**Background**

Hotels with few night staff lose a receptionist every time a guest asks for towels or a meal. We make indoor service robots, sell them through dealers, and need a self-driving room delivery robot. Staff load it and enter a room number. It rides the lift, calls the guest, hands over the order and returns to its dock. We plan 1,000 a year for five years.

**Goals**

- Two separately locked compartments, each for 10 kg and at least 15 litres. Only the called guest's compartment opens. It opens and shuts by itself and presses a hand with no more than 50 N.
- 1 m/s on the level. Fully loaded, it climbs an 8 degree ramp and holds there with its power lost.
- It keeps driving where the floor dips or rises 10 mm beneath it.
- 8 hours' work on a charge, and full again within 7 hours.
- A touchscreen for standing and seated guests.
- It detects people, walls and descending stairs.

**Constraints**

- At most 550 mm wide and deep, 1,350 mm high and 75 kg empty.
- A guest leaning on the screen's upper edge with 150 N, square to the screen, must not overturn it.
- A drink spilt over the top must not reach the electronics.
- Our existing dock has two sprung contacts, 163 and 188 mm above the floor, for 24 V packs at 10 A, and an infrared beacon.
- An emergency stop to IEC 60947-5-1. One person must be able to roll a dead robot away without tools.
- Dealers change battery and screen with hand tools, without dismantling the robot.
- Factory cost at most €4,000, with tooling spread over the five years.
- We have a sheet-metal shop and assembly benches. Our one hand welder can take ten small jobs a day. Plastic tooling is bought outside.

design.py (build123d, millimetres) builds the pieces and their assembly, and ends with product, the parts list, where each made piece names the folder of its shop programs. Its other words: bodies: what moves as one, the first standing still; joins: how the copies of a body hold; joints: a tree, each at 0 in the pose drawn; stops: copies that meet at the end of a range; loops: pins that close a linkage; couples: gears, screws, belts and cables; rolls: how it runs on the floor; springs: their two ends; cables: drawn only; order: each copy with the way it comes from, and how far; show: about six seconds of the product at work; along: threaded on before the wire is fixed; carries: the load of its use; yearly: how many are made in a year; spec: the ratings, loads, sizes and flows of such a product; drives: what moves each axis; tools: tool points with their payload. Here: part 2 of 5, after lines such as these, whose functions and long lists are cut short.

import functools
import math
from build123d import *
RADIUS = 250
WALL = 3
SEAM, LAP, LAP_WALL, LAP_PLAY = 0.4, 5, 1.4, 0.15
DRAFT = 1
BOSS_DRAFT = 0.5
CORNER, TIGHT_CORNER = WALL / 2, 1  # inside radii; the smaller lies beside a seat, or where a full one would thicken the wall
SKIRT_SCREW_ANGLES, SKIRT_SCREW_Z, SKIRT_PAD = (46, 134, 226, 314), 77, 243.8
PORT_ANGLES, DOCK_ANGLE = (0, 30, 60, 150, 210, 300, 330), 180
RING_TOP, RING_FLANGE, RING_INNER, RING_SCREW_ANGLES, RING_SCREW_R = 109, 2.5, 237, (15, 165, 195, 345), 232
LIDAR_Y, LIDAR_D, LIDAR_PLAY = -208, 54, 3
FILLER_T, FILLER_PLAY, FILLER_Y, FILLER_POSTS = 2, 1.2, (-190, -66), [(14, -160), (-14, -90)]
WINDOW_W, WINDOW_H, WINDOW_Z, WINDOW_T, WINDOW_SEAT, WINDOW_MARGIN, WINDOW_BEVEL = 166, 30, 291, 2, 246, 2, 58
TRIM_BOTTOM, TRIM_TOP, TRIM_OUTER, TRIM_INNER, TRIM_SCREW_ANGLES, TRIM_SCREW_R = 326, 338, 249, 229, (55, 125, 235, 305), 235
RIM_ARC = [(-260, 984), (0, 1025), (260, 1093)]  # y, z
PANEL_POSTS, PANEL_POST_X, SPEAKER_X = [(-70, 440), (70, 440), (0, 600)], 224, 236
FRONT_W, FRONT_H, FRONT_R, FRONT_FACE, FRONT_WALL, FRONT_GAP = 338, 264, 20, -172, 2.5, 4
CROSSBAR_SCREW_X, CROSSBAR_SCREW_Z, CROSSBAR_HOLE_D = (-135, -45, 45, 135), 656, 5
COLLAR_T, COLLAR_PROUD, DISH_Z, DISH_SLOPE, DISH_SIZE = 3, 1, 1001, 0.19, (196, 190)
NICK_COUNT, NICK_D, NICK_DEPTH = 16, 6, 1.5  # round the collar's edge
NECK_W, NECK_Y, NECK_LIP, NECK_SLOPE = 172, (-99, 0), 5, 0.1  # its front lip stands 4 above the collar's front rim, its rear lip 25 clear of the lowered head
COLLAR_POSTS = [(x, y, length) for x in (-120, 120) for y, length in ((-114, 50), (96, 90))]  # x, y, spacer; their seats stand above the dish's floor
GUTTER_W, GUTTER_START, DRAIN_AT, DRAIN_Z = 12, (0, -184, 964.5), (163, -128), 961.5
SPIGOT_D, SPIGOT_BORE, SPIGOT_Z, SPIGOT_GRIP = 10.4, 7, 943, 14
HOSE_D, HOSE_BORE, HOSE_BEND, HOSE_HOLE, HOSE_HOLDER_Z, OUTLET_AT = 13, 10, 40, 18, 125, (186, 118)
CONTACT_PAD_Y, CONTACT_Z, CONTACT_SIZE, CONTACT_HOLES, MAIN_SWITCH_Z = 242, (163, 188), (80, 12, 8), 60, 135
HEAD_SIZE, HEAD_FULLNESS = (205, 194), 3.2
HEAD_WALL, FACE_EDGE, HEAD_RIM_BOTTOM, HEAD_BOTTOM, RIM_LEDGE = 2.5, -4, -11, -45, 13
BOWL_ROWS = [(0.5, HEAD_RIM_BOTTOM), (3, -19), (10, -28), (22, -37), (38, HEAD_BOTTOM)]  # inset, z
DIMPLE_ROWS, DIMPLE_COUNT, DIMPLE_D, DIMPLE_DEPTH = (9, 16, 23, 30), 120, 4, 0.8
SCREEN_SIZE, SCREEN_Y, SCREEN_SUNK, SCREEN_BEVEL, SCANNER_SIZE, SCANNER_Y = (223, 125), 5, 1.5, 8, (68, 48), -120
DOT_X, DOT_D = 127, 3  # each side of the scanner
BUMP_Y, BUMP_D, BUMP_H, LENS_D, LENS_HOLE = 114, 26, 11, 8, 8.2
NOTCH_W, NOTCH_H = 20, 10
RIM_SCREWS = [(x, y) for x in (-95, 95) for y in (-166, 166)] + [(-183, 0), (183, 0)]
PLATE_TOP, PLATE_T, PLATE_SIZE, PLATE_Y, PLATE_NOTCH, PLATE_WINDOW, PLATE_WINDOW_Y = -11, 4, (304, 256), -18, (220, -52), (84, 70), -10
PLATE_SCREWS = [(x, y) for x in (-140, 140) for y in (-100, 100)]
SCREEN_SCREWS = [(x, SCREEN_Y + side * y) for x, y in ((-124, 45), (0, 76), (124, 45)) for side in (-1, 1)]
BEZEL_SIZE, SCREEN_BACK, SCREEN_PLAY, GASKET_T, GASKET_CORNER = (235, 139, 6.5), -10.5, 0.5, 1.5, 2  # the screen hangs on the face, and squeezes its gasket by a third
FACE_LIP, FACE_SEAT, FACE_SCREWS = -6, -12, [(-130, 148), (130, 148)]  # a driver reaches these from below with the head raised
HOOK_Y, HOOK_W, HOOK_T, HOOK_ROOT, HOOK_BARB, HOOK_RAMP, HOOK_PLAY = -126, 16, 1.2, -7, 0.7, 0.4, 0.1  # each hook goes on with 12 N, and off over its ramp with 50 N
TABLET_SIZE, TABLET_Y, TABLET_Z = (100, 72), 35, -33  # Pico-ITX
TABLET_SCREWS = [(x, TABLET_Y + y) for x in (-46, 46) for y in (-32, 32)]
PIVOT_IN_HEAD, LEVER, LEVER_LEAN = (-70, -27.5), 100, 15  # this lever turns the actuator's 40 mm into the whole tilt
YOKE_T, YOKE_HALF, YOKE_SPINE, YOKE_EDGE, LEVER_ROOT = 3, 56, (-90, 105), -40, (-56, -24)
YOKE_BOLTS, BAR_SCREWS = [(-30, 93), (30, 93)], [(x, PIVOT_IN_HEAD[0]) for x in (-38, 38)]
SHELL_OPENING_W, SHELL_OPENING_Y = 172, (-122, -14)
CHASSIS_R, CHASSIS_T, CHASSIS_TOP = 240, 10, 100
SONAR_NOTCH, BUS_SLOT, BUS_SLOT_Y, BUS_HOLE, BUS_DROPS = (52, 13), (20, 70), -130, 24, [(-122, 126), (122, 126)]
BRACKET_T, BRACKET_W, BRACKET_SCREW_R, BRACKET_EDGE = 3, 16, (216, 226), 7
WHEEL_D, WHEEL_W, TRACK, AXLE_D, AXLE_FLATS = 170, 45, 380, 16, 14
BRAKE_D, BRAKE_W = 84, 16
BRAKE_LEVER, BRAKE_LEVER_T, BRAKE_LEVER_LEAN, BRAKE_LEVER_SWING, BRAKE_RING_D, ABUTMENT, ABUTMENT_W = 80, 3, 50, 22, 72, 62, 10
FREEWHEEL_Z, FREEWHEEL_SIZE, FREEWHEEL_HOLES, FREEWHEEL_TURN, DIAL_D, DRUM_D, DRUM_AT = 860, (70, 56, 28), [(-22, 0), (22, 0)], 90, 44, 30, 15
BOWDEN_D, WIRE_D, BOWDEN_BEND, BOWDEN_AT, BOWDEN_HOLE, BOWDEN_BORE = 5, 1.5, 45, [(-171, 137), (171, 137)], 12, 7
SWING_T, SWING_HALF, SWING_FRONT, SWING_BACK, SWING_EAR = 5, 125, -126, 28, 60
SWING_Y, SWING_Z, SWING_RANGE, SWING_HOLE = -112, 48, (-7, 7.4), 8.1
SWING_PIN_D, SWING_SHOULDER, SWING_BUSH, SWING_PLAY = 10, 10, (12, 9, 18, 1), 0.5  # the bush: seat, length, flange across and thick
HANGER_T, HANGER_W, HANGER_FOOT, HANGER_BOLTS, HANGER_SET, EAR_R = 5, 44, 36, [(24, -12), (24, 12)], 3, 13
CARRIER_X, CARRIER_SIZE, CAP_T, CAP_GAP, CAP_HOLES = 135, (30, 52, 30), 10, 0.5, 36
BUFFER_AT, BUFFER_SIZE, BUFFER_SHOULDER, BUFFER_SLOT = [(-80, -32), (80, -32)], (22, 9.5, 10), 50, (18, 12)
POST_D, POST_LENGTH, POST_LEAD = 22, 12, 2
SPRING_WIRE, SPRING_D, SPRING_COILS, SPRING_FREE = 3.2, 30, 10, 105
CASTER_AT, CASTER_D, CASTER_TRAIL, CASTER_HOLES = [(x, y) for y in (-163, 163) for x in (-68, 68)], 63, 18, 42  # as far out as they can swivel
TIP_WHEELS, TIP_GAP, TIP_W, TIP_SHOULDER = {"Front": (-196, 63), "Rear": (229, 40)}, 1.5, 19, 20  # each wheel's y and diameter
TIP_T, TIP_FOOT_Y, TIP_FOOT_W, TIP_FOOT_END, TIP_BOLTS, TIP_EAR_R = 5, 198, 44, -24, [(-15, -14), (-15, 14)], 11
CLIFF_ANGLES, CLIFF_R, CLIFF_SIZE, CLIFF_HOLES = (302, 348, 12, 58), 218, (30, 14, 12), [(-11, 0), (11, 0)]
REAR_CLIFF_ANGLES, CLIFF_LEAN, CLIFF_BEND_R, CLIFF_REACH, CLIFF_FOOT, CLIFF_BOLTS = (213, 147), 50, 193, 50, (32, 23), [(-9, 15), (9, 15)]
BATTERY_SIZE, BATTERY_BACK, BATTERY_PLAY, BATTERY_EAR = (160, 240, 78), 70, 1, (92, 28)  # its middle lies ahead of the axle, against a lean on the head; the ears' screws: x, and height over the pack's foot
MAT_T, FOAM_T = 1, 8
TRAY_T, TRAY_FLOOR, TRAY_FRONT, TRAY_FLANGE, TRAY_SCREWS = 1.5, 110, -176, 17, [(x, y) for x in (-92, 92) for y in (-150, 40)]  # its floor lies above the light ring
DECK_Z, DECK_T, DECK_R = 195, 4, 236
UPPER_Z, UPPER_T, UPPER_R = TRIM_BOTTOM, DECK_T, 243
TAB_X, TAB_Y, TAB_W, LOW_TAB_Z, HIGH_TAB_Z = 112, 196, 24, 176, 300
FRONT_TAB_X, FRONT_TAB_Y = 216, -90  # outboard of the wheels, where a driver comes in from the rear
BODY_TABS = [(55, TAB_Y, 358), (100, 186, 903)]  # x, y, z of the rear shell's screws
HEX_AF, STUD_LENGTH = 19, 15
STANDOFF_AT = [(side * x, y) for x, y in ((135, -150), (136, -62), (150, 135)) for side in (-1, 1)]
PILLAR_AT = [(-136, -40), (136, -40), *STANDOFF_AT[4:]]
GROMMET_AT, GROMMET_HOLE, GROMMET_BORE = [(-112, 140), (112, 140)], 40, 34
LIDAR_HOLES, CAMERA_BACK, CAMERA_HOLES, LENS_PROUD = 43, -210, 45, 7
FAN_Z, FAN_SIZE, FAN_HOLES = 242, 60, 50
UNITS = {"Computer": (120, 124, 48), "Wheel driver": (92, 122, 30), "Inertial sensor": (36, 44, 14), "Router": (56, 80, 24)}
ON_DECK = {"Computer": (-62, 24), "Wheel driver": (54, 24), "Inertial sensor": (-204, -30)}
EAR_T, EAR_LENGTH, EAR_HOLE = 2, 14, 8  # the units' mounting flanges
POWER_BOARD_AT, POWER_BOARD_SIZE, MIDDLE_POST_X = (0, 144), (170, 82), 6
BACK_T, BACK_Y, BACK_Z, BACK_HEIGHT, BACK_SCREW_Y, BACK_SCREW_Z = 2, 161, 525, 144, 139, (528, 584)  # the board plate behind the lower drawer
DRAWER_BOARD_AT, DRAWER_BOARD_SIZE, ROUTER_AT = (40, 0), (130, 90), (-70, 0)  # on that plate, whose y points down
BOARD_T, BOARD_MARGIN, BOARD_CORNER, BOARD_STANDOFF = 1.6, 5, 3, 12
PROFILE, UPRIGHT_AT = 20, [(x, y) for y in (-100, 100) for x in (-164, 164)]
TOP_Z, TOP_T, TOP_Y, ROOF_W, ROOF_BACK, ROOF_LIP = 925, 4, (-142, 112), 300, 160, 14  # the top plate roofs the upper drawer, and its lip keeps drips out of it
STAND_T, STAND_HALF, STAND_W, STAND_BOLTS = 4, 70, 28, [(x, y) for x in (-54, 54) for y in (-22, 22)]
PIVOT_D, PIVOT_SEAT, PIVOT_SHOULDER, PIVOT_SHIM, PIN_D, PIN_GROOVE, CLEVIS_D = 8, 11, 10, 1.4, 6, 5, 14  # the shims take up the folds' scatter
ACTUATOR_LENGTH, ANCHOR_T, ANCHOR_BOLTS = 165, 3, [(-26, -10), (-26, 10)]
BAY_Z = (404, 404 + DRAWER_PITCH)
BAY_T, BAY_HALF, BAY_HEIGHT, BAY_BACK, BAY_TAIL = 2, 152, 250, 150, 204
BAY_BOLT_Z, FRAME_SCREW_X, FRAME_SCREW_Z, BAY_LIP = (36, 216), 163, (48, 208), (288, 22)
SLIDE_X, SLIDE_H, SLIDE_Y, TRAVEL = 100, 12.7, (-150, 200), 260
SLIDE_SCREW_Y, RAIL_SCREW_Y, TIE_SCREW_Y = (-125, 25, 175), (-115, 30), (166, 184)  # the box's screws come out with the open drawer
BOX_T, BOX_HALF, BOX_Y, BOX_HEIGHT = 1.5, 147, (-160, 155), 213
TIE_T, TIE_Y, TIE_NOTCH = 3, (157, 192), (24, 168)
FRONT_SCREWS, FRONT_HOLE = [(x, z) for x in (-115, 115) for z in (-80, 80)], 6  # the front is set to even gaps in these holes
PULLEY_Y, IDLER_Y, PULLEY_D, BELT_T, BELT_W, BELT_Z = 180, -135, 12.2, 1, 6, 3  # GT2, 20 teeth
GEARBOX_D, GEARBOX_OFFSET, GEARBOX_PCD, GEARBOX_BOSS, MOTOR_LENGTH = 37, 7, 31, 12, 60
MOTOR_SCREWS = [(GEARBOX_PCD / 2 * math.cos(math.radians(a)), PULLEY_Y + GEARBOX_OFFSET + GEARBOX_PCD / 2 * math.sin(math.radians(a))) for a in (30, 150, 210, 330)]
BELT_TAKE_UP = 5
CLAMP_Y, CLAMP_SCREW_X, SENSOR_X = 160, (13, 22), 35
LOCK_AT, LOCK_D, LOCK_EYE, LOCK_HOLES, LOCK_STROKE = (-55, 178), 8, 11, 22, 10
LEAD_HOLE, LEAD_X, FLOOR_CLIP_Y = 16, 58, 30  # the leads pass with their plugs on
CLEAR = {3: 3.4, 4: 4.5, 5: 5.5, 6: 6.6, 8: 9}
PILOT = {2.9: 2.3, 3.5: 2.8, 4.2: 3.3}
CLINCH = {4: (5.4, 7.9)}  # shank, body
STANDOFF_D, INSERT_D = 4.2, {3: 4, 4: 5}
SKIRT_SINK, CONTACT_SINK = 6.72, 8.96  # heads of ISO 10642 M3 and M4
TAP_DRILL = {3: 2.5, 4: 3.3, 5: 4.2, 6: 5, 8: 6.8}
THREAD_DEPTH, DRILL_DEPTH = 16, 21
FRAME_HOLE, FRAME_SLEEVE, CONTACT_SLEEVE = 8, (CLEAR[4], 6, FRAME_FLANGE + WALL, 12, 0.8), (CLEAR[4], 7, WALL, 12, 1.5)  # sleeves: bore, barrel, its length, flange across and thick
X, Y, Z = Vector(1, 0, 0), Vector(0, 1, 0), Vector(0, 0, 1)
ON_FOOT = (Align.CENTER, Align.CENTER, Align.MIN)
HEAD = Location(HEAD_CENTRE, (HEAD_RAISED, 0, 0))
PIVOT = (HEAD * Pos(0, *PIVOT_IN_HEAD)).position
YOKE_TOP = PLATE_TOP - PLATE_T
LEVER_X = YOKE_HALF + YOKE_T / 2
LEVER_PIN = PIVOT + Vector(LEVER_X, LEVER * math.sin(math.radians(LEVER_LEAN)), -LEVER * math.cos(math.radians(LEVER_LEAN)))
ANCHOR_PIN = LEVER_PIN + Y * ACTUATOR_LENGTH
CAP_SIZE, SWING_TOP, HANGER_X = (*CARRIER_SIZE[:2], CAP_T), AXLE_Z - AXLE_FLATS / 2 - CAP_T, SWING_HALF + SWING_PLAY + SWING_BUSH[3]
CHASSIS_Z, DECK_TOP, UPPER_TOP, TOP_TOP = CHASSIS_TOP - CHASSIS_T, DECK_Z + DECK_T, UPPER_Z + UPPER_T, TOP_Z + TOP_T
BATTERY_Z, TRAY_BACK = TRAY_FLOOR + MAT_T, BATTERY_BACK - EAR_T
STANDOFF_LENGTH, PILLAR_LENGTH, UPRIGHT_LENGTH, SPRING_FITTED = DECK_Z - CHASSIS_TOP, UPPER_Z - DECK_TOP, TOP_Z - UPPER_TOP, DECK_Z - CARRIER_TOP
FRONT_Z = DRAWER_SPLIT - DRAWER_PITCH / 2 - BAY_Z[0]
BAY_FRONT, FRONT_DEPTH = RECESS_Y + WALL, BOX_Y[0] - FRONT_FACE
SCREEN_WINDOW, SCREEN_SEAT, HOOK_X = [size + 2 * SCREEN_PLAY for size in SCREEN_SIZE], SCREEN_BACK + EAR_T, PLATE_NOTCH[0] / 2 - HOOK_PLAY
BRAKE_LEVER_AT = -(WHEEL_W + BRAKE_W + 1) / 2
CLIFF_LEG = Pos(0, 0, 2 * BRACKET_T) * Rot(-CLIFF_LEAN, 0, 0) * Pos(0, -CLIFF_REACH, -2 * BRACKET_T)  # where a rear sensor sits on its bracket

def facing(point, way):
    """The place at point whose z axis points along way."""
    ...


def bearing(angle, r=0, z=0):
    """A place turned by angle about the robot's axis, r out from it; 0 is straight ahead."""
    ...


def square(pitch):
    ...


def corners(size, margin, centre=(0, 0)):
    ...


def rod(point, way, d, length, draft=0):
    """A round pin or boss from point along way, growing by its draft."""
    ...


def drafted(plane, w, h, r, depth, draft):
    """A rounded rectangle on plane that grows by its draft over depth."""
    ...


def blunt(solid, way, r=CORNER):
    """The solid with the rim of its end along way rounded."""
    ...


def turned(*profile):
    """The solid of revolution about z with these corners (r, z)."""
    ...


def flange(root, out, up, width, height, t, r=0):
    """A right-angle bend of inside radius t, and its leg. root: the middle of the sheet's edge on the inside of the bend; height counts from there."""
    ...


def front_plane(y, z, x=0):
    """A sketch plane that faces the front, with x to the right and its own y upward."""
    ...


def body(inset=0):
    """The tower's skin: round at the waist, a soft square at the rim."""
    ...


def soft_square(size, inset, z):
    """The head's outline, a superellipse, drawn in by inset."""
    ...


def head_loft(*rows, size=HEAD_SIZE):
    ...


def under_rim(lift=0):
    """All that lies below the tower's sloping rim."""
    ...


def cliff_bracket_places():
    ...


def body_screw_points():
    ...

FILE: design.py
def drawer_front_forms():
    """The outside, and the room inside. The back edge lies on z = 0, the face looks up."""
    with BuildPart() as room:
        add(drafted(Plane.XY, FRONT_W - 2 * FRONT_WALL + 1, FRONT_H - 2 * FRONT_WALL + 1, FRONT_R - FRONT_WALL, FRONT_DEPTH - FRONT_WALL, -2))
        fillet(room.edges().group_by(Axis.Z)[-1], 3)
        # Ribs and screw bosses
        for at in (-80, 0, 80):
            add(drafted(Plane((0, at, 4)), FRONT_W + 20, 1.2, 0.5, 9, DRAFT), mode=Mode.SUBTRACT)
        for at in (-115, 0, 115):
            add(drafted(Plane((at, 0, 4)), 1.2, FRONT_H + 20, 0.5, 9, DRAFT), mode=Mode.SUBTRACT)
        add([rod((*p, 0), Z, 7, FRONT_DEPTH, BOSS_DRAFT) for p in FRONT_SCREWS], mode=Mode.SUBTRACT)
        add([rod((*p, 0), Z, PILOT[3.5], FRONT_DEPTH - FRONT_WALL) for p in FRONT_SCREWS])
    with BuildPart() as outer:
        add(drafted(Plane.XY, FRONT_W, FRONT_H, FRONT_R, FRONT_DEPTH, -2))
        fillet(outer.edges().group_by(Axis.Z)[-1], 5)
    return outer.part, room.part


def make_drawer_front():
    outer, room = drawer_front_forms()
    with BuildPart() as front:
        add(outer)
        add(room, mode=Mode.SUBTRACT)
    return front.part


def dish(grow=0):
    """The hollow of the collar, into which the head's front edge dips."""
    floor = Location((0, -2, DISH_Z), (math.degrees(math.atan(DISH_SLOPE)), 0, 0))
    return floor * blunt(head_loft((-grow * 0.75, -grow), (-grow * 0.75 - 20, 70 - grow), size=DISH_SIZE), -Z, CORNER + grow)


def neck(grow=0):
    middle = sum(NECK_Y) / 2
    top = Plane((0, 0, DISH_Z + NECK_LIP), x_dir=X, z_dir=(0, -NECK_SLOPE, 1))
    with BuildPart() as tube:
        add(drafted(Plane((0, middle, 1040), z_dir=-Z, x_dir=X), NECK_W + 2 * grow, NECK_Y[1] - NECK_Y[0] + 2 * grow, 6 + grow, 80, DRAFT))
        split(bisect_by=top, keep=Keep.BOTTOM)
    return tube.part


def gutter(grow=0):
    """It falls by one degree to the drain."""
    start, end = Vector(GUTTER_START), Vector(*DRAIN_AT, DRAIN_Z)
    run, width = end - start, GUTTER_W + 2 * grow
    floor = Plane((start + end) / 2, x_dir=run, z_dir=run.cross(Z).cross(run))
    return blunt(drafted(floor.offset(-grow), run.length + width, width, width / 2 - 1, 25, 3), -Z, CORNER + grow)


def collar_nicks():
    rays = [Axis((0, 0, RIM_ARC[1][1]), bearing(360 * (k + 0.5) / NICK_COUNT).y_axis.direction) for k in range(NICK_COUNT // 2)]
    with BuildPart() as nicks:
        add([rod(point - Z * 60, Z, NICK_D, 130) for ray in rays for point, _ in body(WALL + SEAM).find_intersection_points(ray)])
        add(under_rim(COLLAR_PROUD - NICK_DEPTH), mode=Mode.SUBTRACT)
    return nicks.part


def collar_forms():
    """The outside, its hollow, and the room beneath."""
    feet, spigot = [Vector(x, y, TOP_TOP + length) for x, y, length in COLLAR_POSTS], (*DRAIN_AT, SPIGOT_Z)
    with BuildPart() as lid:
        add(body(WALL + SEAM) & under_rim(COLLAR_PROUD))
        add(collar_nicks(), mode=Mode.SUBTRACT)
    with BuildPart() as hollow:
        add(dish())
        add([neck(COLLAR_T)] + [rod(p + Z * COLLAR_T, -Z, 14, 10, DRAFT) for p in feet], mode=Mode.SUBTRACT)
        fillet(hollow.edges(Select.NEW), CORNER)
        add([gutter(), rod(spigot, Z, SPIGOT_BORE, DRAIN_Z - SPIGOT_Z + 1, BOSS_DRAFT)])
    with BuildPart() as room:
        add(under_rim(COLLAR_PROUD - COLLAR_T))
        for form in (dish(COLLAR_T), gutter(COLLAR_T)):
            add(form, mode=Mode.SUBTRACT)
            fillet(room.edges(Select.NEW), CORNER)
        add(rod(spigot, Z, SPIGOT_D, DRAIN_Z - SPIGOT_Z, BOSS_DRAFT), mode=Mode.SUBTRACT)
        add([neck()] + [rod(p, -Z, 10, 10, DRAFT) for p in feet] + [rod(p - Z, Z, CLEAR[4], COLLAR_T + 2) for p in feet])
    return lid.part, hollow.part, room.part


def make_collar():
    lid, hollow, room = collar_forms()
    with BuildPart() as collar:
        add(lid)
        add([hollow, room], mode=Mode.SUBTRACT)
    return collar.part


def head_shell_forms():
    """The outside, and the room inside."""
    floor = HEAD_BOTTOM + HEAD_WALL
    inner = [(3, HEAD_RIM_BOTTOM + 1), (5.3, -18), (11.8, -26.2), (23.3, -34.8), (38.6, floor)]
    posts = [(p, HEAD_RIM_BOTTOM, 2.9) for p in RIM_SCREWS] + [(p, YOKE_TOP, 4.2) for p in PLATE_SCREWS] + [(p, TABLET_Z, 2.9) for p in TABLET_SCREWS]
    with BuildPart() as outer:
        add(head_loft(*BOWL_ROWS))
        add([rod((*p, FACE_SEAT - HEAD_WALL), -Z, 7, 35, BOSS_DRAFT) for p in FACE_SCREWS], mode=Mode.SUBTRACT)  # wells for the face's screws
    with BuildPart() as room:
        add(head_loft(*inner))
        add([rod((*p, FACE_SEAT), -Z, 11, 35, BOSS_DRAFT) for p in FACE_SCREWS], mode=Mode.SUBTRACT)
        add([rod((*p, FACE_SEAT + 1), -Z, CLEAR[3], HEAD_WALL + 1) for p in FACE_SCREWS])
        # Bosses, the opening for the stand and slots that light the glow ring
        add([rod((*p, top), -Z, 2 * d, 35, BOSS_DRAFT) for p, top, d in posts], mode=Mode.SUBTRACT)
        add([rod((*p, top + 0.5), -Z, PILOT[d], min(top - floor, 18 if p in RIM_SCREWS else 30) + 0.5, -BOSS_DRAFT) for p, top, d in posts])
        with BuildSketch(Plane.XY.offset(HEAD_BOTTOM - 1)):
            with Locations((0, sum(SHELL_OPENING_Y) / 2)):
                RectangleRounded(SHELL_OPENING_W, SHELL_OPENING_Y[1] - SHELL_OPENING_Y[0], 12)
            with Locations(*[(0, side * (HEAD_SIZE[1] - 44)) for side in (-1, 1)]):
                SlotOverall(60, 4)
            with Locations(*[(side * (HEAD_SIZE[0] - 44), 0) for side in (-1, 1)]):
                SlotOverall(60, 4, rotation=90)
        extrude(amount=HEAD_WALL + 2)
        add(drafted(front_plane(-HEAD_SIZE[1] + 15, HEAD_RIM_BOTTOM), NOTCH_W, 2 * NOTCH_H, 7, 25, 0))
    return outer.part, room.part


def make_head_shell():
    outer, room = head_shell_forms()
    with BuildPart() as shell:
        add(outer)
        add(room, mode=Mode.SUBTRACT)
    return shell.part


def head_rim_forms():
    """The outside, and the room inside."""
    with BuildPart() as room:
        add(head_loft((3.4, HEAD_RIM_BOTTOM + HEAD_WALL), (3, FACE_EDGE + 1)))
        with BuildSketch(Plane.XY.offset(HEAD_RIM_BOTTOM - 1)):
            add(Face(soft_square(HEAD_SIZE, RIM_LEDGE, 0)))
            with Locations(*RIM_SCREWS):
                Circle(6, mode=Mode.SUBTRACT)
            with Locations(*[(x + math.copysign(10, x) * (not y), y + math.copysign(10, y) * bool(y)) for x, y in RIM_SCREWS]):
                Rectangle(12, 12, mode=Mode.SUBTRACT)
            with Locations(*RIM_SCREWS):
                Circle(1.6)
        extrude(amount=HEAD_WALL + 2)
    return head_loft((0.5, HEAD_RIM_BOTTOM), (0, FACE_EDGE)), room.part


def make_head_light_rim():
    outer, room = head_rim_forms()
    with BuildPart() as rim:
        add(outer)
        add(room, mode=Mode.SUBTRACT)
    return rim.part


def head_face_forms():
    """The outside, and the room inside."""
    dimples = [soft_square(HEAD_SIZE, inset, 0) @ ((k + row % 2 / 2) / DIMPLE_COUNT) for row, inset in enumerate(DIMPLE_ROWS) for k in range(DIMPLE_COUNT)]
    with BuildPart() as outer:
        add(head_loft((0, FACE_EDGE), (1, -1.6), (4, 0)))
        with Locations((0, BUMP_Y)):
            Cone(BUMP_D / 2, BUMP_D / 2 - 4, BUMP_H, align=ON_FOOT)
        fillet(outer.edges().group_by(Axis.Z)[-1], 3)
        add([rod(p + Z, -Z, DIMPLE_D, DIMPLE_DEPTH + 1) for p in dimples], mode=Mode.SUBTRACT)
        with Locations((-DOT_X, SCANNER_Y), (DOT_X, SCANNER_Y)):
            Hole(DOT_D / 2, DIMPLE_DEPTH)
        for z, more in ((-SCREEN_SUNK, 0), (0, 2 * SCREEN_BEVEL)):
            with BuildSketch(Plane((0, SCREEN_Y, z))):
                RectangleRounded(SCREEN_WINDOW[0] + more, SCREEN_WINDOW[1] + more, 1.5)
        loft(ruled=True, mode=Mode.SUBTRACT)
    with BuildPart() as room:
        add(head_loft((3, FACE_EDGE - 1), (4.5, -WALL)))
        with Locations((0, BUMP_Y, -WALL)):
            Cone(BUMP_D / 2 - 2, BUMP_D / 2 - 6, BUMP_H, align=ON_FOOT)
        with BuildSketch(Plane((0, SCREEN_Y, -WALL))):
            RectangleRounded(*SCREEN_WINDOW, 1.5)
        extrude(amount=WALL - SCREEN_SUNK)
        with BuildSketch(Plane((0, SCANNER_Y, -WALL))):
            RectangleRounded(SCANNER_SIZE[0] + 0.6, SCANNER_SIZE[1] + 0.6, 3.3)
        extrude(amount=WALL)
    return outer.part, room.part


def face_fittings():
    """What stands under the face: a lip that centres it in the light rim, bosses for inserts, and two hooks that catch under the head plate.."""
    x, root, catch = HOOK_X, 0.5 - WALL, YOKE_TOP - HOOK_RAMP
    seats = [(*p, SCREEN_SEAT) for p in SCREEN_SCREWS] + [(*p, FACE_SEAT) for p in FACE_SCREWS]
    with BuildPart() as fittings:
        add(head_loft((3.9, FACE_LIP), (3.2, root)))
        add(head_loft((5.2, FACE_LIP), (5.4, root)), mode=Mode.SUBTRACT)
        add([rod(p, Z, 2 * INSERT_D[3], root - p[2], BOSS_DRAFT) for p in seats])
        add([rod(p, Z, INSERT_D[3], -WALL - p[2]) for p in seats], mode=Mode.SUBTRACT)
        with BuildSketch(front_plane(HOOK_Y, 0)):
            Polygon((x - HOOK_T - 0.2, root), (x - HOOK_T + 0.1, catch - 2.6), (x - 0.4, catch - 2.6), (x + HOOK_BARB, catch - 0.4), (x + HOOK_BARB, catch), (x, YOKE_TOP),
                    (x, HOOK_ROOT - HOOK_BARB), (x + HOOK_BARB, HOOK_ROOT), (x + HOOK_BARB + 0.1, root), align=None)
            mirror(about=Plane.YZ)
        extrude(amount=HOOK_W / 2, both=True)
    return fittings.solids()


def make_head_face():
    outer, room = head_face_forms()
    with BuildPart() as face:
        add(outer)
        add(room, mode=Mode.SUBTRACT)
        add(face_fittings())
        with Locations((0, BUMP_Y, BUMP_H)):
            Hole(LENS_HOLE / 2, WALL)
    return face.part


def make_screen_gasket():
    """Closed-cell foam between the screen's bezel and the face."""
    with BuildPart() as gasket:
        with BuildSketch():
            RectangleRounded(*BEZEL_SIZE[:2], GASKET_CORNER)
            RectangleRounded(*SCREEN_WINDOW, GASKET_CORNER, mode=Mode.SUBTRACT)
        extrude(amount=GASKET_T)
    return gasket.part


def make_glow_ring():
    with BuildPart() as ring:
        with BuildSketch():
            add(Face(soft_square(HEAD_SIZE, 39, 0)))
            add(Face(soft_square(HEAD_SIZE, 49, 0)), mode=Mode.SUBTRACT)
        extrude(amount=WALL)
    return ring.part


# ======================================================================== Frame and running gear

def holes(d, points):
    """Round holes in the open sketch."""
    with Locations(*points):
        Circle(d / 2, mode=Mode.SUBTRACT)


def flat(place):
    return place.position.X, place.position.Y


def ear_holes(unit, centre=(0, 0)):
    width, length, _ = UNITS[unit]
    return corners((width, length + 4 * EAR_HOLE), EAR_HOLE, centre)


def tapped(point, way, d):
    """A blind tapped hole with its drill's point."""
    core = TAP_DRILL[d] / 2
    return facing(point, way) * turned((0, 0), (d / 2, 0), (d / 2, THREAD_DEPTH), (core, THREAD_DEPTH), (core, DRILL_DEPTH), (0, DRILL_DEPTH + 0.6 * core))


CARRIERS = [(-CARRIER_X, 0), (CARRIER_X, 0)]
CAP_SCREWS = [(x, side * CAP_HOLES / 2) for x, _ in CARRIERS for side in (-1, 1)]
CASTER_BOLTS = [(x + i, y + j) for x, y in CASTER_AT for i, j in square(CASTER_HOLES)]
HANGER_HOLES = [(side * (HANGER_X + x), SWING_Y + y) for side in (-1, 1) for x, y in HANGER_BOLTS]
CLIFF_SCREWS = [flat(bearing(a, CLIFF_R) * Pos(p)) for a in CLIFF_ANGLES for p in CLIFF_HOLES]
TIP_FEET = {end: (0, math.copysign(TIP_FOOT_Y, y)) for end, (y, _) in TIP_WHEELS.items()}
TIP_AXLES = {end: Vector(0, y, TIP_GAP + d / 2) for end, (y, d) in TIP_WHEELS.items()}
TIP_HOLES = [(x, foot + y) for _, foot in TIP_FEET.values() for x, y in TIP_BOLTS]
RING_SCREWS = [flat(bearing(a, RING_SCREW_R)) for a in RING_SCREW_ANGLES]
TRIM_SCREWS = [flat(bearing(a, TRIM_SCREW_R)) for a in TRIM_SCREW_ANGLES]
LIDAR_SCREWS = [(x, LIDAR_Y + y) for x, y in square(LIDAR_HOLES)]
BRACKET_SCREWS = [flat(bearing(a, r)) for a in SKIRT_SCREW_ANGLES for r in BRACKET_SCREW_R]
CLIFF_BRACKET_SCREWS = [flat(bracket * Pos(p)) for bracket in cliff_bracket_places() for p in CLIFF_BOLTS]
UNIT_SCREWS, ROUTER_SCREWS = [p for name, at in ON_DECK.items() for p in ear_holes(name, at)], ear_holes("Router", ROUTER_AT)
POWER_BOARD_HOLES = corners(POWER_BOARD_SIZE, BOARD_MARGIN) + [(MIDDLE_POST_X, side * (POWER_BOARD_SIZE[1] / 2 - BOARD_MARGIN)) for side in (-1, 1)]
DRAWER_BOARD_HOLES = corners(DRAWER_BOARD_SIZE, BOARD_MARGIN)
POWER_BOARD_POSTS = [(POWER_BOARD_AT[0] + x, POWER_BOARD_AT[1] + y) for x, y in POWER_BOARD_HOLES]
DRAWER_BOARD_POSTS = [(DRAWER_BOARD_AT[0] + x, DRAWER_BOARD_AT[1] + y) for x, y in DRAWER_BOARD_HOLES]
STAND_HOLES = [(x, PIVOT.Y + y) for x, y in STAND_BOLTS]
ANCHOR_HOLES = [(LEVER_X + x, ANCHOR_PIN.Y + y) for x, y in ANCHOR_BOLTS]


def make_chassis():
    with BuildPart() as chassis:
        with BuildSketch():
            Circle(CHASSIS_R)
            # Notches for the motor's cable, the carrier, the brake, its lever and the wheel, through which the fan also draws its air
            tyre = TRACK / 2 - WHEEL_W / 2
            for inner, half in ((86, 16), (CARRIER_X - CARRIER_SIZE[0] / 2 - 5, CARRIER_SIZE[1] / 2 + 9), (tyre - BRAKE_W - 4, BRAKE_D / 2 + 8),
                                (TRACK / 2 + BRAKE_LEVER_AT - 5, BRAKE_LEVER - 6), (tyre - 5, WHEEL_D / 2 + 15)):
                with Locations((inner + 100, 0), (-inner - 100, 0)):
                    RectangleRounded(200, 2 * half, 4, mode=Mode.SUBTRACT)
            # Notches for the sensors in the skirt, and ways for their bus
            with Locations(*[bearing(a, CHASSIS_R) for a in (*PORT_ANGLES, DOCK_ANGLE)]):
                RectangleRounded(SONAR_NOTCH[0], 2 * SONAR_NOTCH[1], 4, mode=Mode.SUBTRACT)
            with Locations((0, BUS_SLOT_Y)):
                SlotOverall(*BUS_SLOT[::-1], rotation=90, mode=Mode.SUBTRACT)
            holes(BUS_HOLE, BUS_DROPS)
            holes(HOSE_D + 1, [OUTLET_AT])
            holes(CLEAR[8], STANDOFF_AT)
            holes(CLEAR[3], CLIFF_SCREWS)
            holes(8, BUFFER_AT)
            holes(6, CASTER_BOLTS + HANGER_HOLES + TIP_HOLES)
            holes(4, BRACKET_SCREWS + CLIFF_BRACKET_SCREWS)
            holes(3, RING_SCREWS)
        extrude(amount=CHASSIS_T)
    return chassis.part


def make_skirt_bracket():
    """Its origin lies on the chassis' underside, above the skirt's pad."""
    t, length, drop = BRACKET_T, SKIRT_PAD - BRACKET_SCREW_R[0] + BRACKET_EDGE, CHASSIS_Z - SKIRT_SCREW_Z
    with BuildPart() as bracket:
        with BuildSketch():
            with Locations((0, 2 * t)):
                Rectangle(BRACKET_W, length - 2 * t, align=(Align.CENTER, Align.MIN))
            holes(CLEAR[4], [(0, SKIRT_PAD - r) for r in BRACKET_SCREW_R])
        extrude(amount=-t)
        add(flange((0, 2 * t, -t), -Y, -Z, BRACKET_W, drop - t + BRACKET_EDGE, t, 3))
        add(rod((0, 0, -drop), Y, 3, t), mode=Mode.SUBTRACT)
    return bracket.part


def make_cliff_bracket():
    """Its origin lies on the chassis, where the bend begins. The sensor hangs under its leaning leg."""
    t, width = BRACKET_T, CLIFF_FOOT[0]
    with BuildPart() as bracket:
        with BuildSketch() as foot:
            Rectangle(*CLIFF_FOOT, align=(Align.CENTER, Align.MIN))
            fillet(foot.vertices().group_by(Axis.Y)[-1], 3)
            holes(CLEAR[4], CLIFF_BOLTS)
        extrude(amount=t)
        with BuildSketch(Plane.XZ):
            Rectangle(width, t, align=(Align.CENTER, Align.MIN))
        revolve(axis=Axis((0, 0, 2 * t), -X), revolution_arc=CLIFF_LEAN)
        with BuildSketch(Plane(CLIFF_LEG)) as leg:
            with Locations((0, CLIFF_REACH)):
                Rectangle(width, CLIFF_REACH + BRACKET_EDGE, align=(Align.CENTER, Align.MAX))
            fillet(leg.vertices().group_by(Axis.Y)[0], 3)
            holes(CLEAR[3], CLIFF_HOLES)
        extrude(amount=t)
    return bracket.part


def tip_bracket(end):
    """Its origin lies on the chassis' underside, in the wheel's middle plane."""
    t, leg, half = TIP_T, TIP_SHOULDER / 2, TIP_FOOT_W / 2
    _, y, z = TIP_AXLES[end] - Vector(*TIP_FEET[end], CHASSIS_Z)
    with BuildPart() as bracket:
        with BuildSketch() as foot:
            with Locations((TIP_FOOT_END, 0)):
                Rectangle(leg - t - TIP_FOOT_END, TIP_FOOT_W, align=(Align.MIN, Align.CENTER))
            fillet(foot.vertices().group_by(Axis.X)[0], 4)
            holes(CLEAR[6], TIP_BOLTS)
        extrude(amount=-t)
        add(flange((leg - t, 0, -t), X, -Z, TIP_FOOT_W, 3 * t, t))
        with BuildSketch(Plane.YZ.offset(leg)):
            Polygon((y - TIP_EAR_R, z), (y + TIP_EAR_R, z), (half, -4 * t), (-half, -4 * t), align=None)
            with Locations((y, z)):
                Circle(TIP_EAR_R)
            holes(SWING_HOLE, [(y, z)])
        extrude(amount=t)
    return bracket.part


def make_front_tip_bracket():
    return tip_bracket("Front")


def make_rear_tip_bracket():
    return tip_bracket("Rear")


def make_swing_frame():
    """Its top face is z = 0. The ears' holes are reamed in line after folding."""
    t, half, pivot = SWING_T, SWING_HALF - 2 * SWING_T, SWING_Z - SWING_TOP
    with BuildPart() as frame:
        with BuildSketch() as plate:
            with Locations((0, SWING_FRONT)):
                Rectangle(2 * half, SWING_BACK - SWING_FRONT, align=(Align.CENTER, Align.MIN))
            Rectangle(2 * CARRIER_X + CARRIER_SIZE[0], 2 * SWING_BACK)
            fillet(plate.vertices().filter_by_position(Axis.Y, -SWING_BACK, SWING_BACK), 5)
            holes(CLEAR[6], CAP_SCREWS)
            with Locations(*BUFFER_AT):
                SlotOverall(*BUFFER_SLOT, rotation=90, mode=Mode.SUBTRACT)
        extrude(amount=-t)
        add([flange((side * half, SWING_FRONT + SWING_EAR / 2, -t), X * side, -Z, SWING_EAR, EAR_R - pivot - t, t, EAR_R - 1) for side in (-1, 1)])
        add(rod((-RADIUS, SWING_Y, pivot), X, SWING_HOLE, 2 * RADIUS), mode=Mode.SUBTRACT)
    return frame.part

def make_swing_hanger():
    """Its origin lies on the chassis' underside, above the leg's inner face. It is set against the frame in its slots."""
    t, pivot = HANGER_T, SWING_Z - CHASSIS_Z
    with BuildPart() as hanger:
        with BuildSketch() as foot:
            with Locations((2 * t, 0)):
                Rectangle(HANGER_FOOT - 2 * t, HANGER_W, align=(Align.MIN, Align.CENTER))
            fillet(foot.vertices().group_by(Axis.X)[-1], 4)
            with Locations(*HANGER_BOLTS):
                SlotCenterToCenter(HANGER_SET, CLEAR[6], mode=Mode.SUBTRACT)
        extrude(amount=-t)
        add(flange((2 * t, 0, -t), -X, -Z, HANGER_W, EAR_R - pivot - t, t, EAR_R))
        add(rod((0, 0, pivot), X, SWING_BUSH[0], t), mode=Mode.SUBTRACT)
    return hanger.part


AXLE_SLOT, CAP_THREAD = AXLE_D + 0.1, 22


def make_wheel_carrier():
    """Its origin lies on the axle. The cap clamps the axle's flats against the roof of the slot, and the spring stands on top."""
    bottom = CAP_GAP - AXLE_FLATS / 2
    with BuildPart() as carrier:
        with Locations((0, 0, bottom)):
            Box(*CARRIER_SIZE, align=ON_FOOT)
        Box(CARRIER_SIZE[0], AXLE_SLOT, AXLE_FLATS, mode=Mode.SUBTRACT)
        Hole(3)
        with Locations(*[facing((0, side * CAP_HOLES / 2, bottom), -Z) for side in (-1, 1)]):
            CounterBoreHole(TAP_DRILL[6] / 2, 3, CAP_THREAD)
    return carrier.part


def make_axle_cap():
    with BuildPart() as cap:
        with BuildSketch():
            Rectangle(*CAP_SIZE[:2])
            holes(CLEAR[6], [(0, -CAP_HOLES / 2), (0, CAP_HOLES / 2)])
        extrude(amount=CAP_SIZE[2])
    return cap.part


CHAMFER = 0.5


def make_guide_post():
    """It centres one end of a spring."""
    bore, r = CLEAR[6] / 2, POST_D / 2
    with BuildPart() as post:
        add(turned((bore, 0), (r, 0), (r, POST_LENGTH - POST_LEAD), (r - POST_LEAD, POST_LENGTH), (bore, POST_LENGTH)))
    return post.part


def flanged_sleeve(bore, barrel, length, collar, thick, lead=0):
    """Its barrel runs up from z = 0, under which the collar lies."""
    end = [(barrel / 2, length - lead), (barrel / 2 - lead, length)] if lead else [(barrel / 2, length)]
    with BuildPart() as sleeve:
        add(turned((bore / 2, -thick), (collar / 2, -thick), (collar / 2, 0), (barrel / 2, 0), *end, (bore / 2, length)))
    return sleeve.part


def make_frame_sleeve():
    """It takes the screw's clamp to the bay, and lets both mouldings float in their holes."""
    return flanged_sleeve(*FRAME_SLEEVE)


def make_contact_sleeve():
    """It lies between bar and terminal, so that the current's clamp is all metal."""
    return flanged_sleeve(*CONTACT_SLEEVE)


def tube(outer, bore, length):
    with BuildPart() as ring:
        Cylinder(outer / 2, length, align=ON_FOOT)
        Hole(bore / 2)
    return ring.part


def make_spring():
    return tube(SPRING_D, SPRING_D - 2 * SPRING_WIRE, SPRING_FITTED)


def hexagon(af, length):
    with BuildPart() as bar:
        with BuildSketch():
            RegularPolygon(af / 2, 6, major_radius=False)
        extrude(amount=length)
    return bar.part


def make_standoff():
    with BuildPart() as post:
        add(hexagon(HEX_AF, STANDOFF_LENGTH))
        add([tapped((0, 0, 0), Z, 8), tapped((0, 0, STANDOFF_LENGTH), -Z, 8)], mode=Mode.SUBTRACT)
    return post.part


RELIEF_D, RELIEF_W = 6.2, 2.5


def make_pillar():
    with BuildPart() as post:
        add(hexagon(HEX_AF, PILLAR_LENGTH))
        add(turned((0, 0), (RELIEF_D / 2, 0), (RELIEF_D / 2, -RELIEF_W), (4, -RELIEF_W), (4, 1 - STUD_LENGTH), (3, -STUD_LENGTH), (0, -STUD_LENGTH)))
        add(tapped((0, 0, PILLAR_LENGTH), -Z, 8), mode=Mode.SUBTRACT)
    return post.part


def make_battery_tray():
    """It hangs under the lidar deck and is open at the rear; its floor is z = 0."""
    t, half, rise = TRAY_T, BATTERY_SIZE[0] / 2 + BATTERY_PLAY, DECK_Z - TRAY_FLOOR - 2 * TRAY_T
    back, (ear_x, ear_z) = TRAY_BACK - 2 * t, BATTERY_EAR
    top = TRAY_SCREWS[1][1] + 8 - TRAY_FRONT
    with BuildPart() as tray:
        with BuildSketch():
            with Locations((0, TRAY_FRONT)):
                Rectangle(2 * (half - t), back - TRAY_FRONT, align=(Align.CENTER, Align.MIN))
        extrude(amount=-t)
        for side in (-1, 1):
            add(flange((side * (half - t), (TRAY_FRONT + back) / 2, 0), X * side, Z, back - TRAY_FRONT, rise, t))
            add(flange((side * (half + t), TRAY_FRONT + top / 2, rise), Z, X * side, top, TRAY_FLANGE, t, 3))
            add(flange((side * (half + t), back, MAT_T + ear_z), Y, X * side, 30, TRAY_FLANGE, t, 3))
            add(rod((side * ear_x, TRAY_BACK, MAT_T + ear_z), -Y, CLINCH[4][0], t), mode=Mode.SUBTRACT)
        # Its own screws, and room for the tip of one of the wheel driver's
        with Locations(*[(x, y, rise + 2 * t) for x, y in [*TRAY_SCREWS, ear_holes("Wheel driver", ON_DECK["Wheel driver"])[2]]]):
            Hole(CLEAR[4] / 2, t)
    return tray.part


def shell_tab(part_z, t, x, y, z, d):
    """A tab of a plate that lies at part_z, with a hole of diameter d at (x, y, z) in its outer face."""
    out, up = Y * math.copysign(1, y), Z * math.copysign(1, z - part_z)
    root = Vector(x, y, t * (up.Z > 0)) - out * 2 * t
    with BuildPart() as tab:
        add(flange(root, out, up, TAB_W, abs(z - part_z - root.Z) + 11, t, 4))
        add(rod((x, y, z - part_z), -out, d, t), mode=Mode.SUBTRACT)
    return tab.part


def deck_outline(r, t):
    """A disc, cut back where the shells' tabs are folded."""
    root, inner = FRONT_TAB_Y + 2 * t, FRONT_TAB_X - TAB_W / 2
    with BuildSketch() as outline:
        Circle(r)
        Rectangle(2 * r, 2 * (TAB_Y - 2 * t), mode=Mode.INTERSECT)
        with Locations(*[(side * (inner - t + RADIUS / 2), root) for side in (-1, 1)]):
            Rectangle(RADIUS, RADIUS, align=(Align.CENTER, Align.MAX), mode=Mode.SUBTRACT)
        with Locations((-FRONT_TAB_X, root), (FRONT_TAB_X, root)):
            Rectangle(TAB_W, TAB_W, align=(Align.CENTER, Align.MIN))
    return outline.sketch


def deck_tabs(part_z, t, z):
    return [shell_tab(part_z, t, side * x, y, z, d) for side in (-1, 1) for x, y, d in ((FRONT_TAB_X, FRONT_TAB_Y, CLEAR[4]), (TAB_X, TAB_Y, 4))]


def make_lidar_deck():
    t, edge = DECK_T, TAB_Y - 2 * DECK_T
    with BuildPart() as deck:
        with BuildSketch():
            add(deck_outline(DECK_R, t))
            with Locations((0, LIDAR_Y + 10)):
                RectangleRounded(60, 78, 4)
            holes(CLEAR[8], STANDOFF_AT + PILLAR_AT[:2])
            holes(6, CARRIERS)
            holes(4, UNIT_SCREWS + TRAY_SCREWS)
            holes(CLEAR[3], LIDAR_SCREWS)
            holes(STANDOFF_D, POWER_BOARD_POSTS + FILLER_POSTS)
            holes(GROMMET_HOLE, GROMMET_AT)
            holes(BOWDEN_HOLE, BOWDEN_AT)
            holes(HOSE_HOLE, [OUTLET_AT])
        extrude(amount=t)
        add(deck_tabs(DECK_Z, t, LOW_TAB_Z))
        add(flange((0, edge, t), Y, Z, FAN_SIZE + 10, FAN_Z - DECK_TOP + FAN_SIZE / 2 + 5, t, 4))
        with BuildSketch(front_plane(TAB_Y, FAN_Z - DECK_Z)):
            Circle(FAN_SIZE / 2 - 3)
            with Locations(*square(FAN_HOLES)):
                Circle(CLEAR[4] / 2)
        extrude(amount=t, mode=Mode.SUBTRACT)
    return deck.part


def make_upper_deck():
    t = UPPER_T
    with BuildPart() as deck:
        with BuildSketch():
            add(deck_outline(UPPER_R, t))
            Rectangle(70, -CAMERA_BACK - 2 * t, align=(Align.CENTER, Align.MAX))
            holes(CLEAR[8], PILLAR_AT)
            holes(CLEAR[5], UPRIGHT_AT)
            holes(3, TRIM_SCREWS)
            holes(GROMMET_HOLE, GROMMET_AT)
            holes(BOWDEN_HOLE, BOWDEN_AT)
            holes(HOSE_HOLE, [DRAIN_AT])
        extrude(amount=t)
        add(deck_tabs(UPPER_Z, t, HIGH_TAB_Z))
        add([shell_tab(UPPER_Z, t, *p, 4) for p in body_screw_points()[:2]])
        add(flange((0, CAMERA_BACK + 2 * t, 0), -Y, -Z, 70, UPPER_Z - WINDOW_Z + 14, t, 4))
        add([rod((side * CAMERA_HOLES / 2, CAMERA_BACK, WINDOW_Z - UPPER_Z), Y, CLEAR[3], t) for side in (-1, 1)], mode=Mode.SUBTRACT)
    return deck.part


# One side of the 20 x 20 profile with its slot 6
SLOT_SIDE = [(10, -10), (10, -3.1), (8.2, -3.1), (8.2, -5.5), (6.6, -5.5), (3.9, -2.8), (3.9, 2.8), (6.6, 5.5), (8.2, 5.5), (8.2, 3.1), (10, 3.1)]
PROFILE_OUTLINE = [p for x, y in [(1, 0), (0, 1), (-1, 0), (0, -1)] for p in [(u * x - v * y, u * y + v * x) for u, v in SLOT_SIDE]]
UPRIGHT_HOLES = [floor + z - UPPER_TOP for floor in BAY_Z for z in BAY_BOLT_Z]


def make_upright():
    """The bay bolts pinch the lips of its inner slot between the bay's wall and a slot nut, with 90 MPa at 6 kN and no bending.
    Their tips stand in its cross holes, which so set each bay's height."""
    with BuildPart() as upright:
        with BuildSketch():
            Polygon(*PROFILE_OUTLINE, align=None)
            holes(TAP_DRILL[5], [(0, 0)])
        extrude(amount=UPRIGHT_LENGTH)
        add([rod((0, 0, 0), Z, 5, THREAD_DEPTH), rod((0, 0, UPRIGHT_LENGTH), -Z, 5, THREAD_DEPTH)], mode=Mode.SUBTRACT)
        add([rod((-PROFILE / 2, 0, z), X, CLEAR[5], PROFILE) for z in UPRIGHT_HOLES], mode=Mode.SUBTRACT)
    return upright.part


def make_top_plate():
    t, (front, back), edge = TOP_T, TOP_Y, BODY_TABS[1][1] - 2 * TOP_T
    with BuildPart() as plate:
        with BuildSketch():
            with Locations((0, front)):
                for width, end in ((354, back), (ROOF_W, ROOF_BACK), (244, edge)):
                    RectangleRounded(width, end - front, 6, align=(Align.CENTER, Align.MIN))
            holes(CLEAR[5], UPRIGHT_AT + STAND_HOLES + ANCHOR_HOLES)
            holes(CLEAR[4], [p[:2] for p in COLLAR_POSTS])
            holes(HOSE_HOLE, [DRAIN_AT])
        extrude(amount=t)
        add([shell_tab(TOP_Z, t, *p, CLINCH[4][0]) for p in body_screw_points()[2:]])
        add(flange((0, front, t), -Y, Z, ROOF_W, ROOF_LIP, t, 3))
        # The tab for the freewheel control
        add(flange((0, edge, 0), Y, -Z, FREEWHEEL_SIZE[0], TOP_Z - FREEWHEEL_Z + 12, t, 4))
        add([rod((x, edge + t, FREEWHEEL_Z - TOP_Z), Y, CLEAR[4], t) for x, _ in FREEWHEEL_HOLES], mode=Mode.SUBTRACT)
    return plate.part


def make_charge_contact():
    with BuildPart() as bar:
        Box(*CONTACT_SIZE, align=ON_FOOT)
        with Locations(*[(side * CONTACT_HOLES / 2, 0, CONTACT_SIZE[2]) for side in (-1, 1)]):
            CounterSinkHole(CLEAR[4] / 2, CONTACT_SINK / 2, counter_sink_angle=90)
    return bar.part


def make_board_plate():
    """It stands across the lower bay's rear, with the drawer board and the router facing the rear shell. Its y points down."""
    t, half, (low, high) = BACK_T, BAY_HALF + BAY_T - BACK_T, BACK_SCREW_Z
    with BuildPart() as plate:
        with BuildSketch():
            RectangleRounded(2 * half, BACK_HEIGHT, 3)
            holes(STANDOFF_D, DRAWER_BOARD_POSTS)
            holes(CLINCH[4][0], ROUTER_SCREWS)
        extrude(amount=t)
        add([flange((side * half, BACK_Z - (low + high) / 2, 0), X * side, -Z, high - low + 18, BACK_Y - BACK_SCREW_Y + 9, t, 3) for side in (-1, 1)])
        add([rod((-RADIUS, BACK_Z - z, BACK_SCREW_Y - BACK_Y), X, CLEAR[4], 2 * RADIUS) for z in BACK_SCREW_Z], mode=Mode.SUBTRACT)
    return plate.part


def board(size, screws):
    with BuildPart() as card:
        with BuildSketch():
            RectangleRounded(*size, BOARD_CORNER)
            holes(3.2, screws)
        extrude(amount=BOARD_T)
    return card.part


def make_power_board():
    return board(POWER_BOARD_SIZE, POWER_BOARD_HOLES)


def make_drawer_board():
    return board(DRAWER_BOARD_SIZE, DRAWER_BOARD_HOLES)


# ======================================================================== Bays and drawers

SLIDE_SCREWS = [(side * SLIDE_X, y) for side in (-1, 1) for y in SLIDE_SCREW_Y]
RAIL_SCREWS = [(side * SLIDE_X, y) for side in (-1, 1) for y in RAIL_SCREW_Y]
TIE_SCREWS = [(side * SLIDE_X, y) for side in (-1, 1) for y in TIE_SCREW_Y]
CLAMP_SCREWS = [(x, CLAMP_Y + 2) for x in CLAMP_SCREW_X]
SENSOR_AT = [(SENSOR_X, CLAMP_Y), (SENSOR_X, CLAMP_Y - TRAVEL)]
LEAD_AT = [(LEAD_X, y) for _, y in SENSOR_AT]
SENSOR_SCREWS = [(x, y + side * 6) for x, y in SENSOR_AT for side in (-1, 1)]
LOCK_SCREWS = [(LOCK_AT[0] + side * LOCK_HOLES / 2, LOCK_AT[1]) for side in (-1, 1)]
BAY_BOLTS = [(y, z) for y in (UPRIGHT_AT[0][1], UPRIGHT_AT[-1][1]) for z in BAY_BOLT_Z]


def make_bay():
    """Shelf and liner in one."""
    t, half, front = BAY_T, BAY_HALF - BAY_T, BAY_FRONT + 2 * BAY_T
    with BuildPart() as bay:
        with BuildSketch() as floor:
            Polygon((-half, front), (half, front), (half, BAY_BACK + 6), (half - 30, BAY_TAIL), (30 - half, BAY_TAIL), (-half, BAY_BACK + 6), align=None)
            fillet(floor.vertices().group_by(Axis.Y)[-1], 6)
            holes(CLEAR[4], SLIDE_SCREWS + [(0, IDLER_Y)])
            holes(CLEAR[3], SENSOR_SCREWS + LOCK_SCREWS)
            holes(LOCK_D + 1, [LOCK_AT])
            holes(LEAD_HOLE, LEAD_AT)
            # The motor slides in slots to tension the belt
            for width, points in ((CLEAR[3], MOTOR_SCREWS), (GEARBOX_BOSS + 0.5, [(0, PULLEY_Y)])):
                with Locations(*points):
                    SlotCenterToCenter(BELT_TAKE_UP, width, rotation=90, mode=Mode.SUBTRACT)
        extrude(amount=-t)
        add(flange((0, front, -t), -Y, -Z, *BAY_LIP, t, 3))  # stiffens the floor under an open drawer, and holds the crossbar
        add([rod((x, BAY_FRONT, CROSSBAR_SCREW_Z - BAY_Z[1]), Y, CLINCH[4][0], t) for x in CROSSBAR_SCREW_X], mode=Mode.SUBTRACT)
        for side in (-1, 1):
            add(flange((side * half, (front + BAY_BACK) / 2, 0), X * side, Z, BAY_BACK - front, BAY_HEIGHT, t))
            add(flange((side * (BAY_HALF + t), front, BAY_HEIGHT / 2 + 8), -Y, X * side, BAY_HEIGHT - 34, 21, t, 3))
            wall = [(y, z, CLEAR[5]) for y, z in BAY_BOLTS] + [(y, z - BAY_Z[0], CLEAR[4]) for y, z in PANEL_POSTS] + [(BACK_SCREW_Y, z - BAY_Z[0], CLINCH[4][0]) for z in BACK_SCREW_Z]
            add([rod((side * BAY_HALF, y, z), X * side, d, t) for y, z, d in wall], mode=Mode.SUBTRACT)
            add([rod((side * FRAME_SCREW_X, BAY_FRONT, z), Y, CLINCH[4][0], t) for z in FRAME_SCREW_Z], mode=Mode.SUBTRACT)
    return bay.part


def make_drawer_box():
    t, half = BOX_T, BOX_HALF - 2 * BOX_T
    middle, depth = sum(BOX_Y) / 2, BOX_Y[1] - BOX_Y[0]
    with BuildPart() as box:
        with BuildSketch():
            with Locations((0, middle)):
                Rectangle(2 * half, depth)
            holes(CLEAR[4], RAIL_SCREWS)
        extrude(amount=t)
        add([flange((side * half, middle, t), X * side, Z, depth, BOX_HEIGHT - t, t) for side in (-1, 1)])
    return box.part


def make_drawer_end():
    """Its y counts from the underside of the box, into which it is welded watertight.."""
    t = BOX_T
    with BuildPart() as end:
        with BuildSketch() as outline:
            with Locations((0, t)):
                Rectangle(2 * (BOX_HALF - t), BOX_HEIGHT - t, align=(Align.CENTER, Align.MIN))
            fillet(outline.vertices().group_by(Axis.Y)[0], t)
            holes(FRONT_HOLE, [(x, FRONT_Z - SLIDE_H + z) for x, z in FRONT_SCREWS])
        extrude(amount=t)
    return end.part


def make_drawer_tie():
    """It joins the two rails behind the box and takes belt and lock, so that the box lifts out alone.."""
    with BuildPart() as tie:
        with BuildSketch() as outline:
            with Locations((0, TIE_Y[0])):
                Rectangle(2 * SLIDE_X + 20, TIE_Y[1] - TIE_Y[0], align=(Align.CENTER, Align.MIN))
            with Locations((0, TIE_NOTCH[1])):  # room for the pulley
                Rectangle(TIE_NOTCH[0], 50, align=(Align.CENTER, Align.MIN), mode=Mode.SUBTRACT)
            fillet(outline.vertices(), 4)
            holes(CLEAR[4], TIE_SCREWS)
            holes(CLEAR[3], CLAMP_SCREWS)
            holes(LOCK_EYE, [LOCK_AT])
        extrude(amount=TIE_T)
    return tie.part


# ======================================================================== Head mechanism

def make_head_stand():
    t, pivot = STAND_T, PIVOT.Z - TOP_TOP
    with BuildPart() as stand:
        with BuildSketch():
            RectangleRounded(2 * (STAND_HALF - t), 64, 5)
            holes(CLEAR[5], STAND_BOLTS)
        extrude(amount=t)
        add([flange((side * (STAND_HALF - t), 0, t), X * side, Z, STAND_W, pivot - t + STAND_W / 2, t, STAND_W / 2 - 2) for side in (-1, 1)])
        add(rod((-100, 0, pivot), X, PIVOT_SEAT, 200), mode=Mode.SUBTRACT)
    return stand.part


def make_head_plate():
    """It backs the screen, holds the shell near its four corners, and takes the face's hooks. The board's sockets are reached through its window."""
    notch, back = PLATE_NOTCH
    with BuildPart() as plate:
        with BuildSketch(Plane.XY.offset(YOKE_TOP)) as outline:
            with Locations((0, PLATE_Y)):
                Rectangle(*PLATE_SIZE)
            # Room for the scanner and the stand
            with Locations((0, back)):
                Rectangle(notch, PLATE_SIZE[1], align=(Align.CENTER, Align.MAX), mode=Mode.SUBTRACT)
                Rectangle(2 * YOKE_HALF, back - YOKE_SPINE[0], align=(Align.CENTER, Align.MAX))
            fillet(outline.vertices(), 10)
            with Locations((0, PLATE_WINDOW_Y)):
                RectangleRounded(*PLATE_WINDOW, 10, mode=Mode.SUBTRACT)
            holes(CLEAR[5], YOKE_BOLTS + BAR_SCREWS)
            holes(CLEAR[4], PLATE_SCREWS)
            holes(8, SCREEN_SCREWS)  # room for their heads
        extrude(amount=PLATE_T)
    return plate.part


def make_head_yoke():
    """A channel under the plate; its flat front end is screwed down on the pivot bar."""
    t, under, (py, pz) = YOKE_T, YOKE_TOP - YOKE_T, PIVOT_IN_HEAD
    middle, length = sum(YOKE_SPINE) / 2, YOKE_SPINE[1] - YOKE_SPINE[0]
    tip = (HEAD.inverse() * Pos(LEVER_PIN)).position
    across = (tip - Vector(tip.X, py, pz)).normalized().cross(X) * -8
    with BuildPart() as yoke:
        with BuildSketch(Plane.XY.offset(under)):
            with Locations((0, middle)):
                Rectangle(2 * (YOKE_HALF - t), length)
            with Locations((0, PLATE_WINDOW_Y)):
                RectangleRounded(*PLATE_WINDOW, 10, mode=Mode.SUBTRACT)
            holes(CLEAR[5], YOKE_BOLTS + BAR_SCREWS)
        extrude(amount=t)
        add([flange((side * (YOKE_HALF - t), (LEVER_ROOT[0] + YOKE_SPINE[1]) / 2, under), X * side, -Z, YOKE_SPINE[1] - LEVER_ROOT[0], under - YOKE_EDGE, t, 8 * (side < 0)) for side in (-1, 1)])
        # One flange runs on as the actuator's lever
        with BuildSketch(Plane.YZ.offset(YOKE_HALF)):
            Polygon((LEVER_ROOT[0], YOKE_EDGE), *[(p.Y, p.Z) for p in (tip - across, tip + across)], (LEVER_ROOT[1], YOKE_EDGE), align=None)
            with Locations((tip.Y, tip.Z)):
                Circle(8)
                Circle(PIN_D / 2, mode=Mode.SUBTRACT)
        extrude(amount=t)
    return yoke.part


def make_actuator_anchor():
    """Its origin lies on the top plate, under the pin."""
    t, pin = ANCHOR_T, ANCHOR_PIN.Z - TOP_TOP
    with BuildPart() as anchor:
        with BuildSketch():
            with Locations((-1.5 * t - 16, 0)):
                RectangleRounded(32, 38, 3)
            holes(CLEAR[5], ANCHOR_BOLTS)
        extrude(amount=t)
        add(flange((-1.5 * t, 0, t), X, Z, 18, pin - t + 9, t, 7))
        add(rod((-t, 0, pin), X, PIN_D, 2 * t), mode=Mode.SUBTRACT)
    return anchor.part


BUSH_COLLAR_D, BUSH_COLLAR, BUSH_SPIGOT, BUSH_TIGHT = 16, 2, STAND_T + 0.8, 0.05
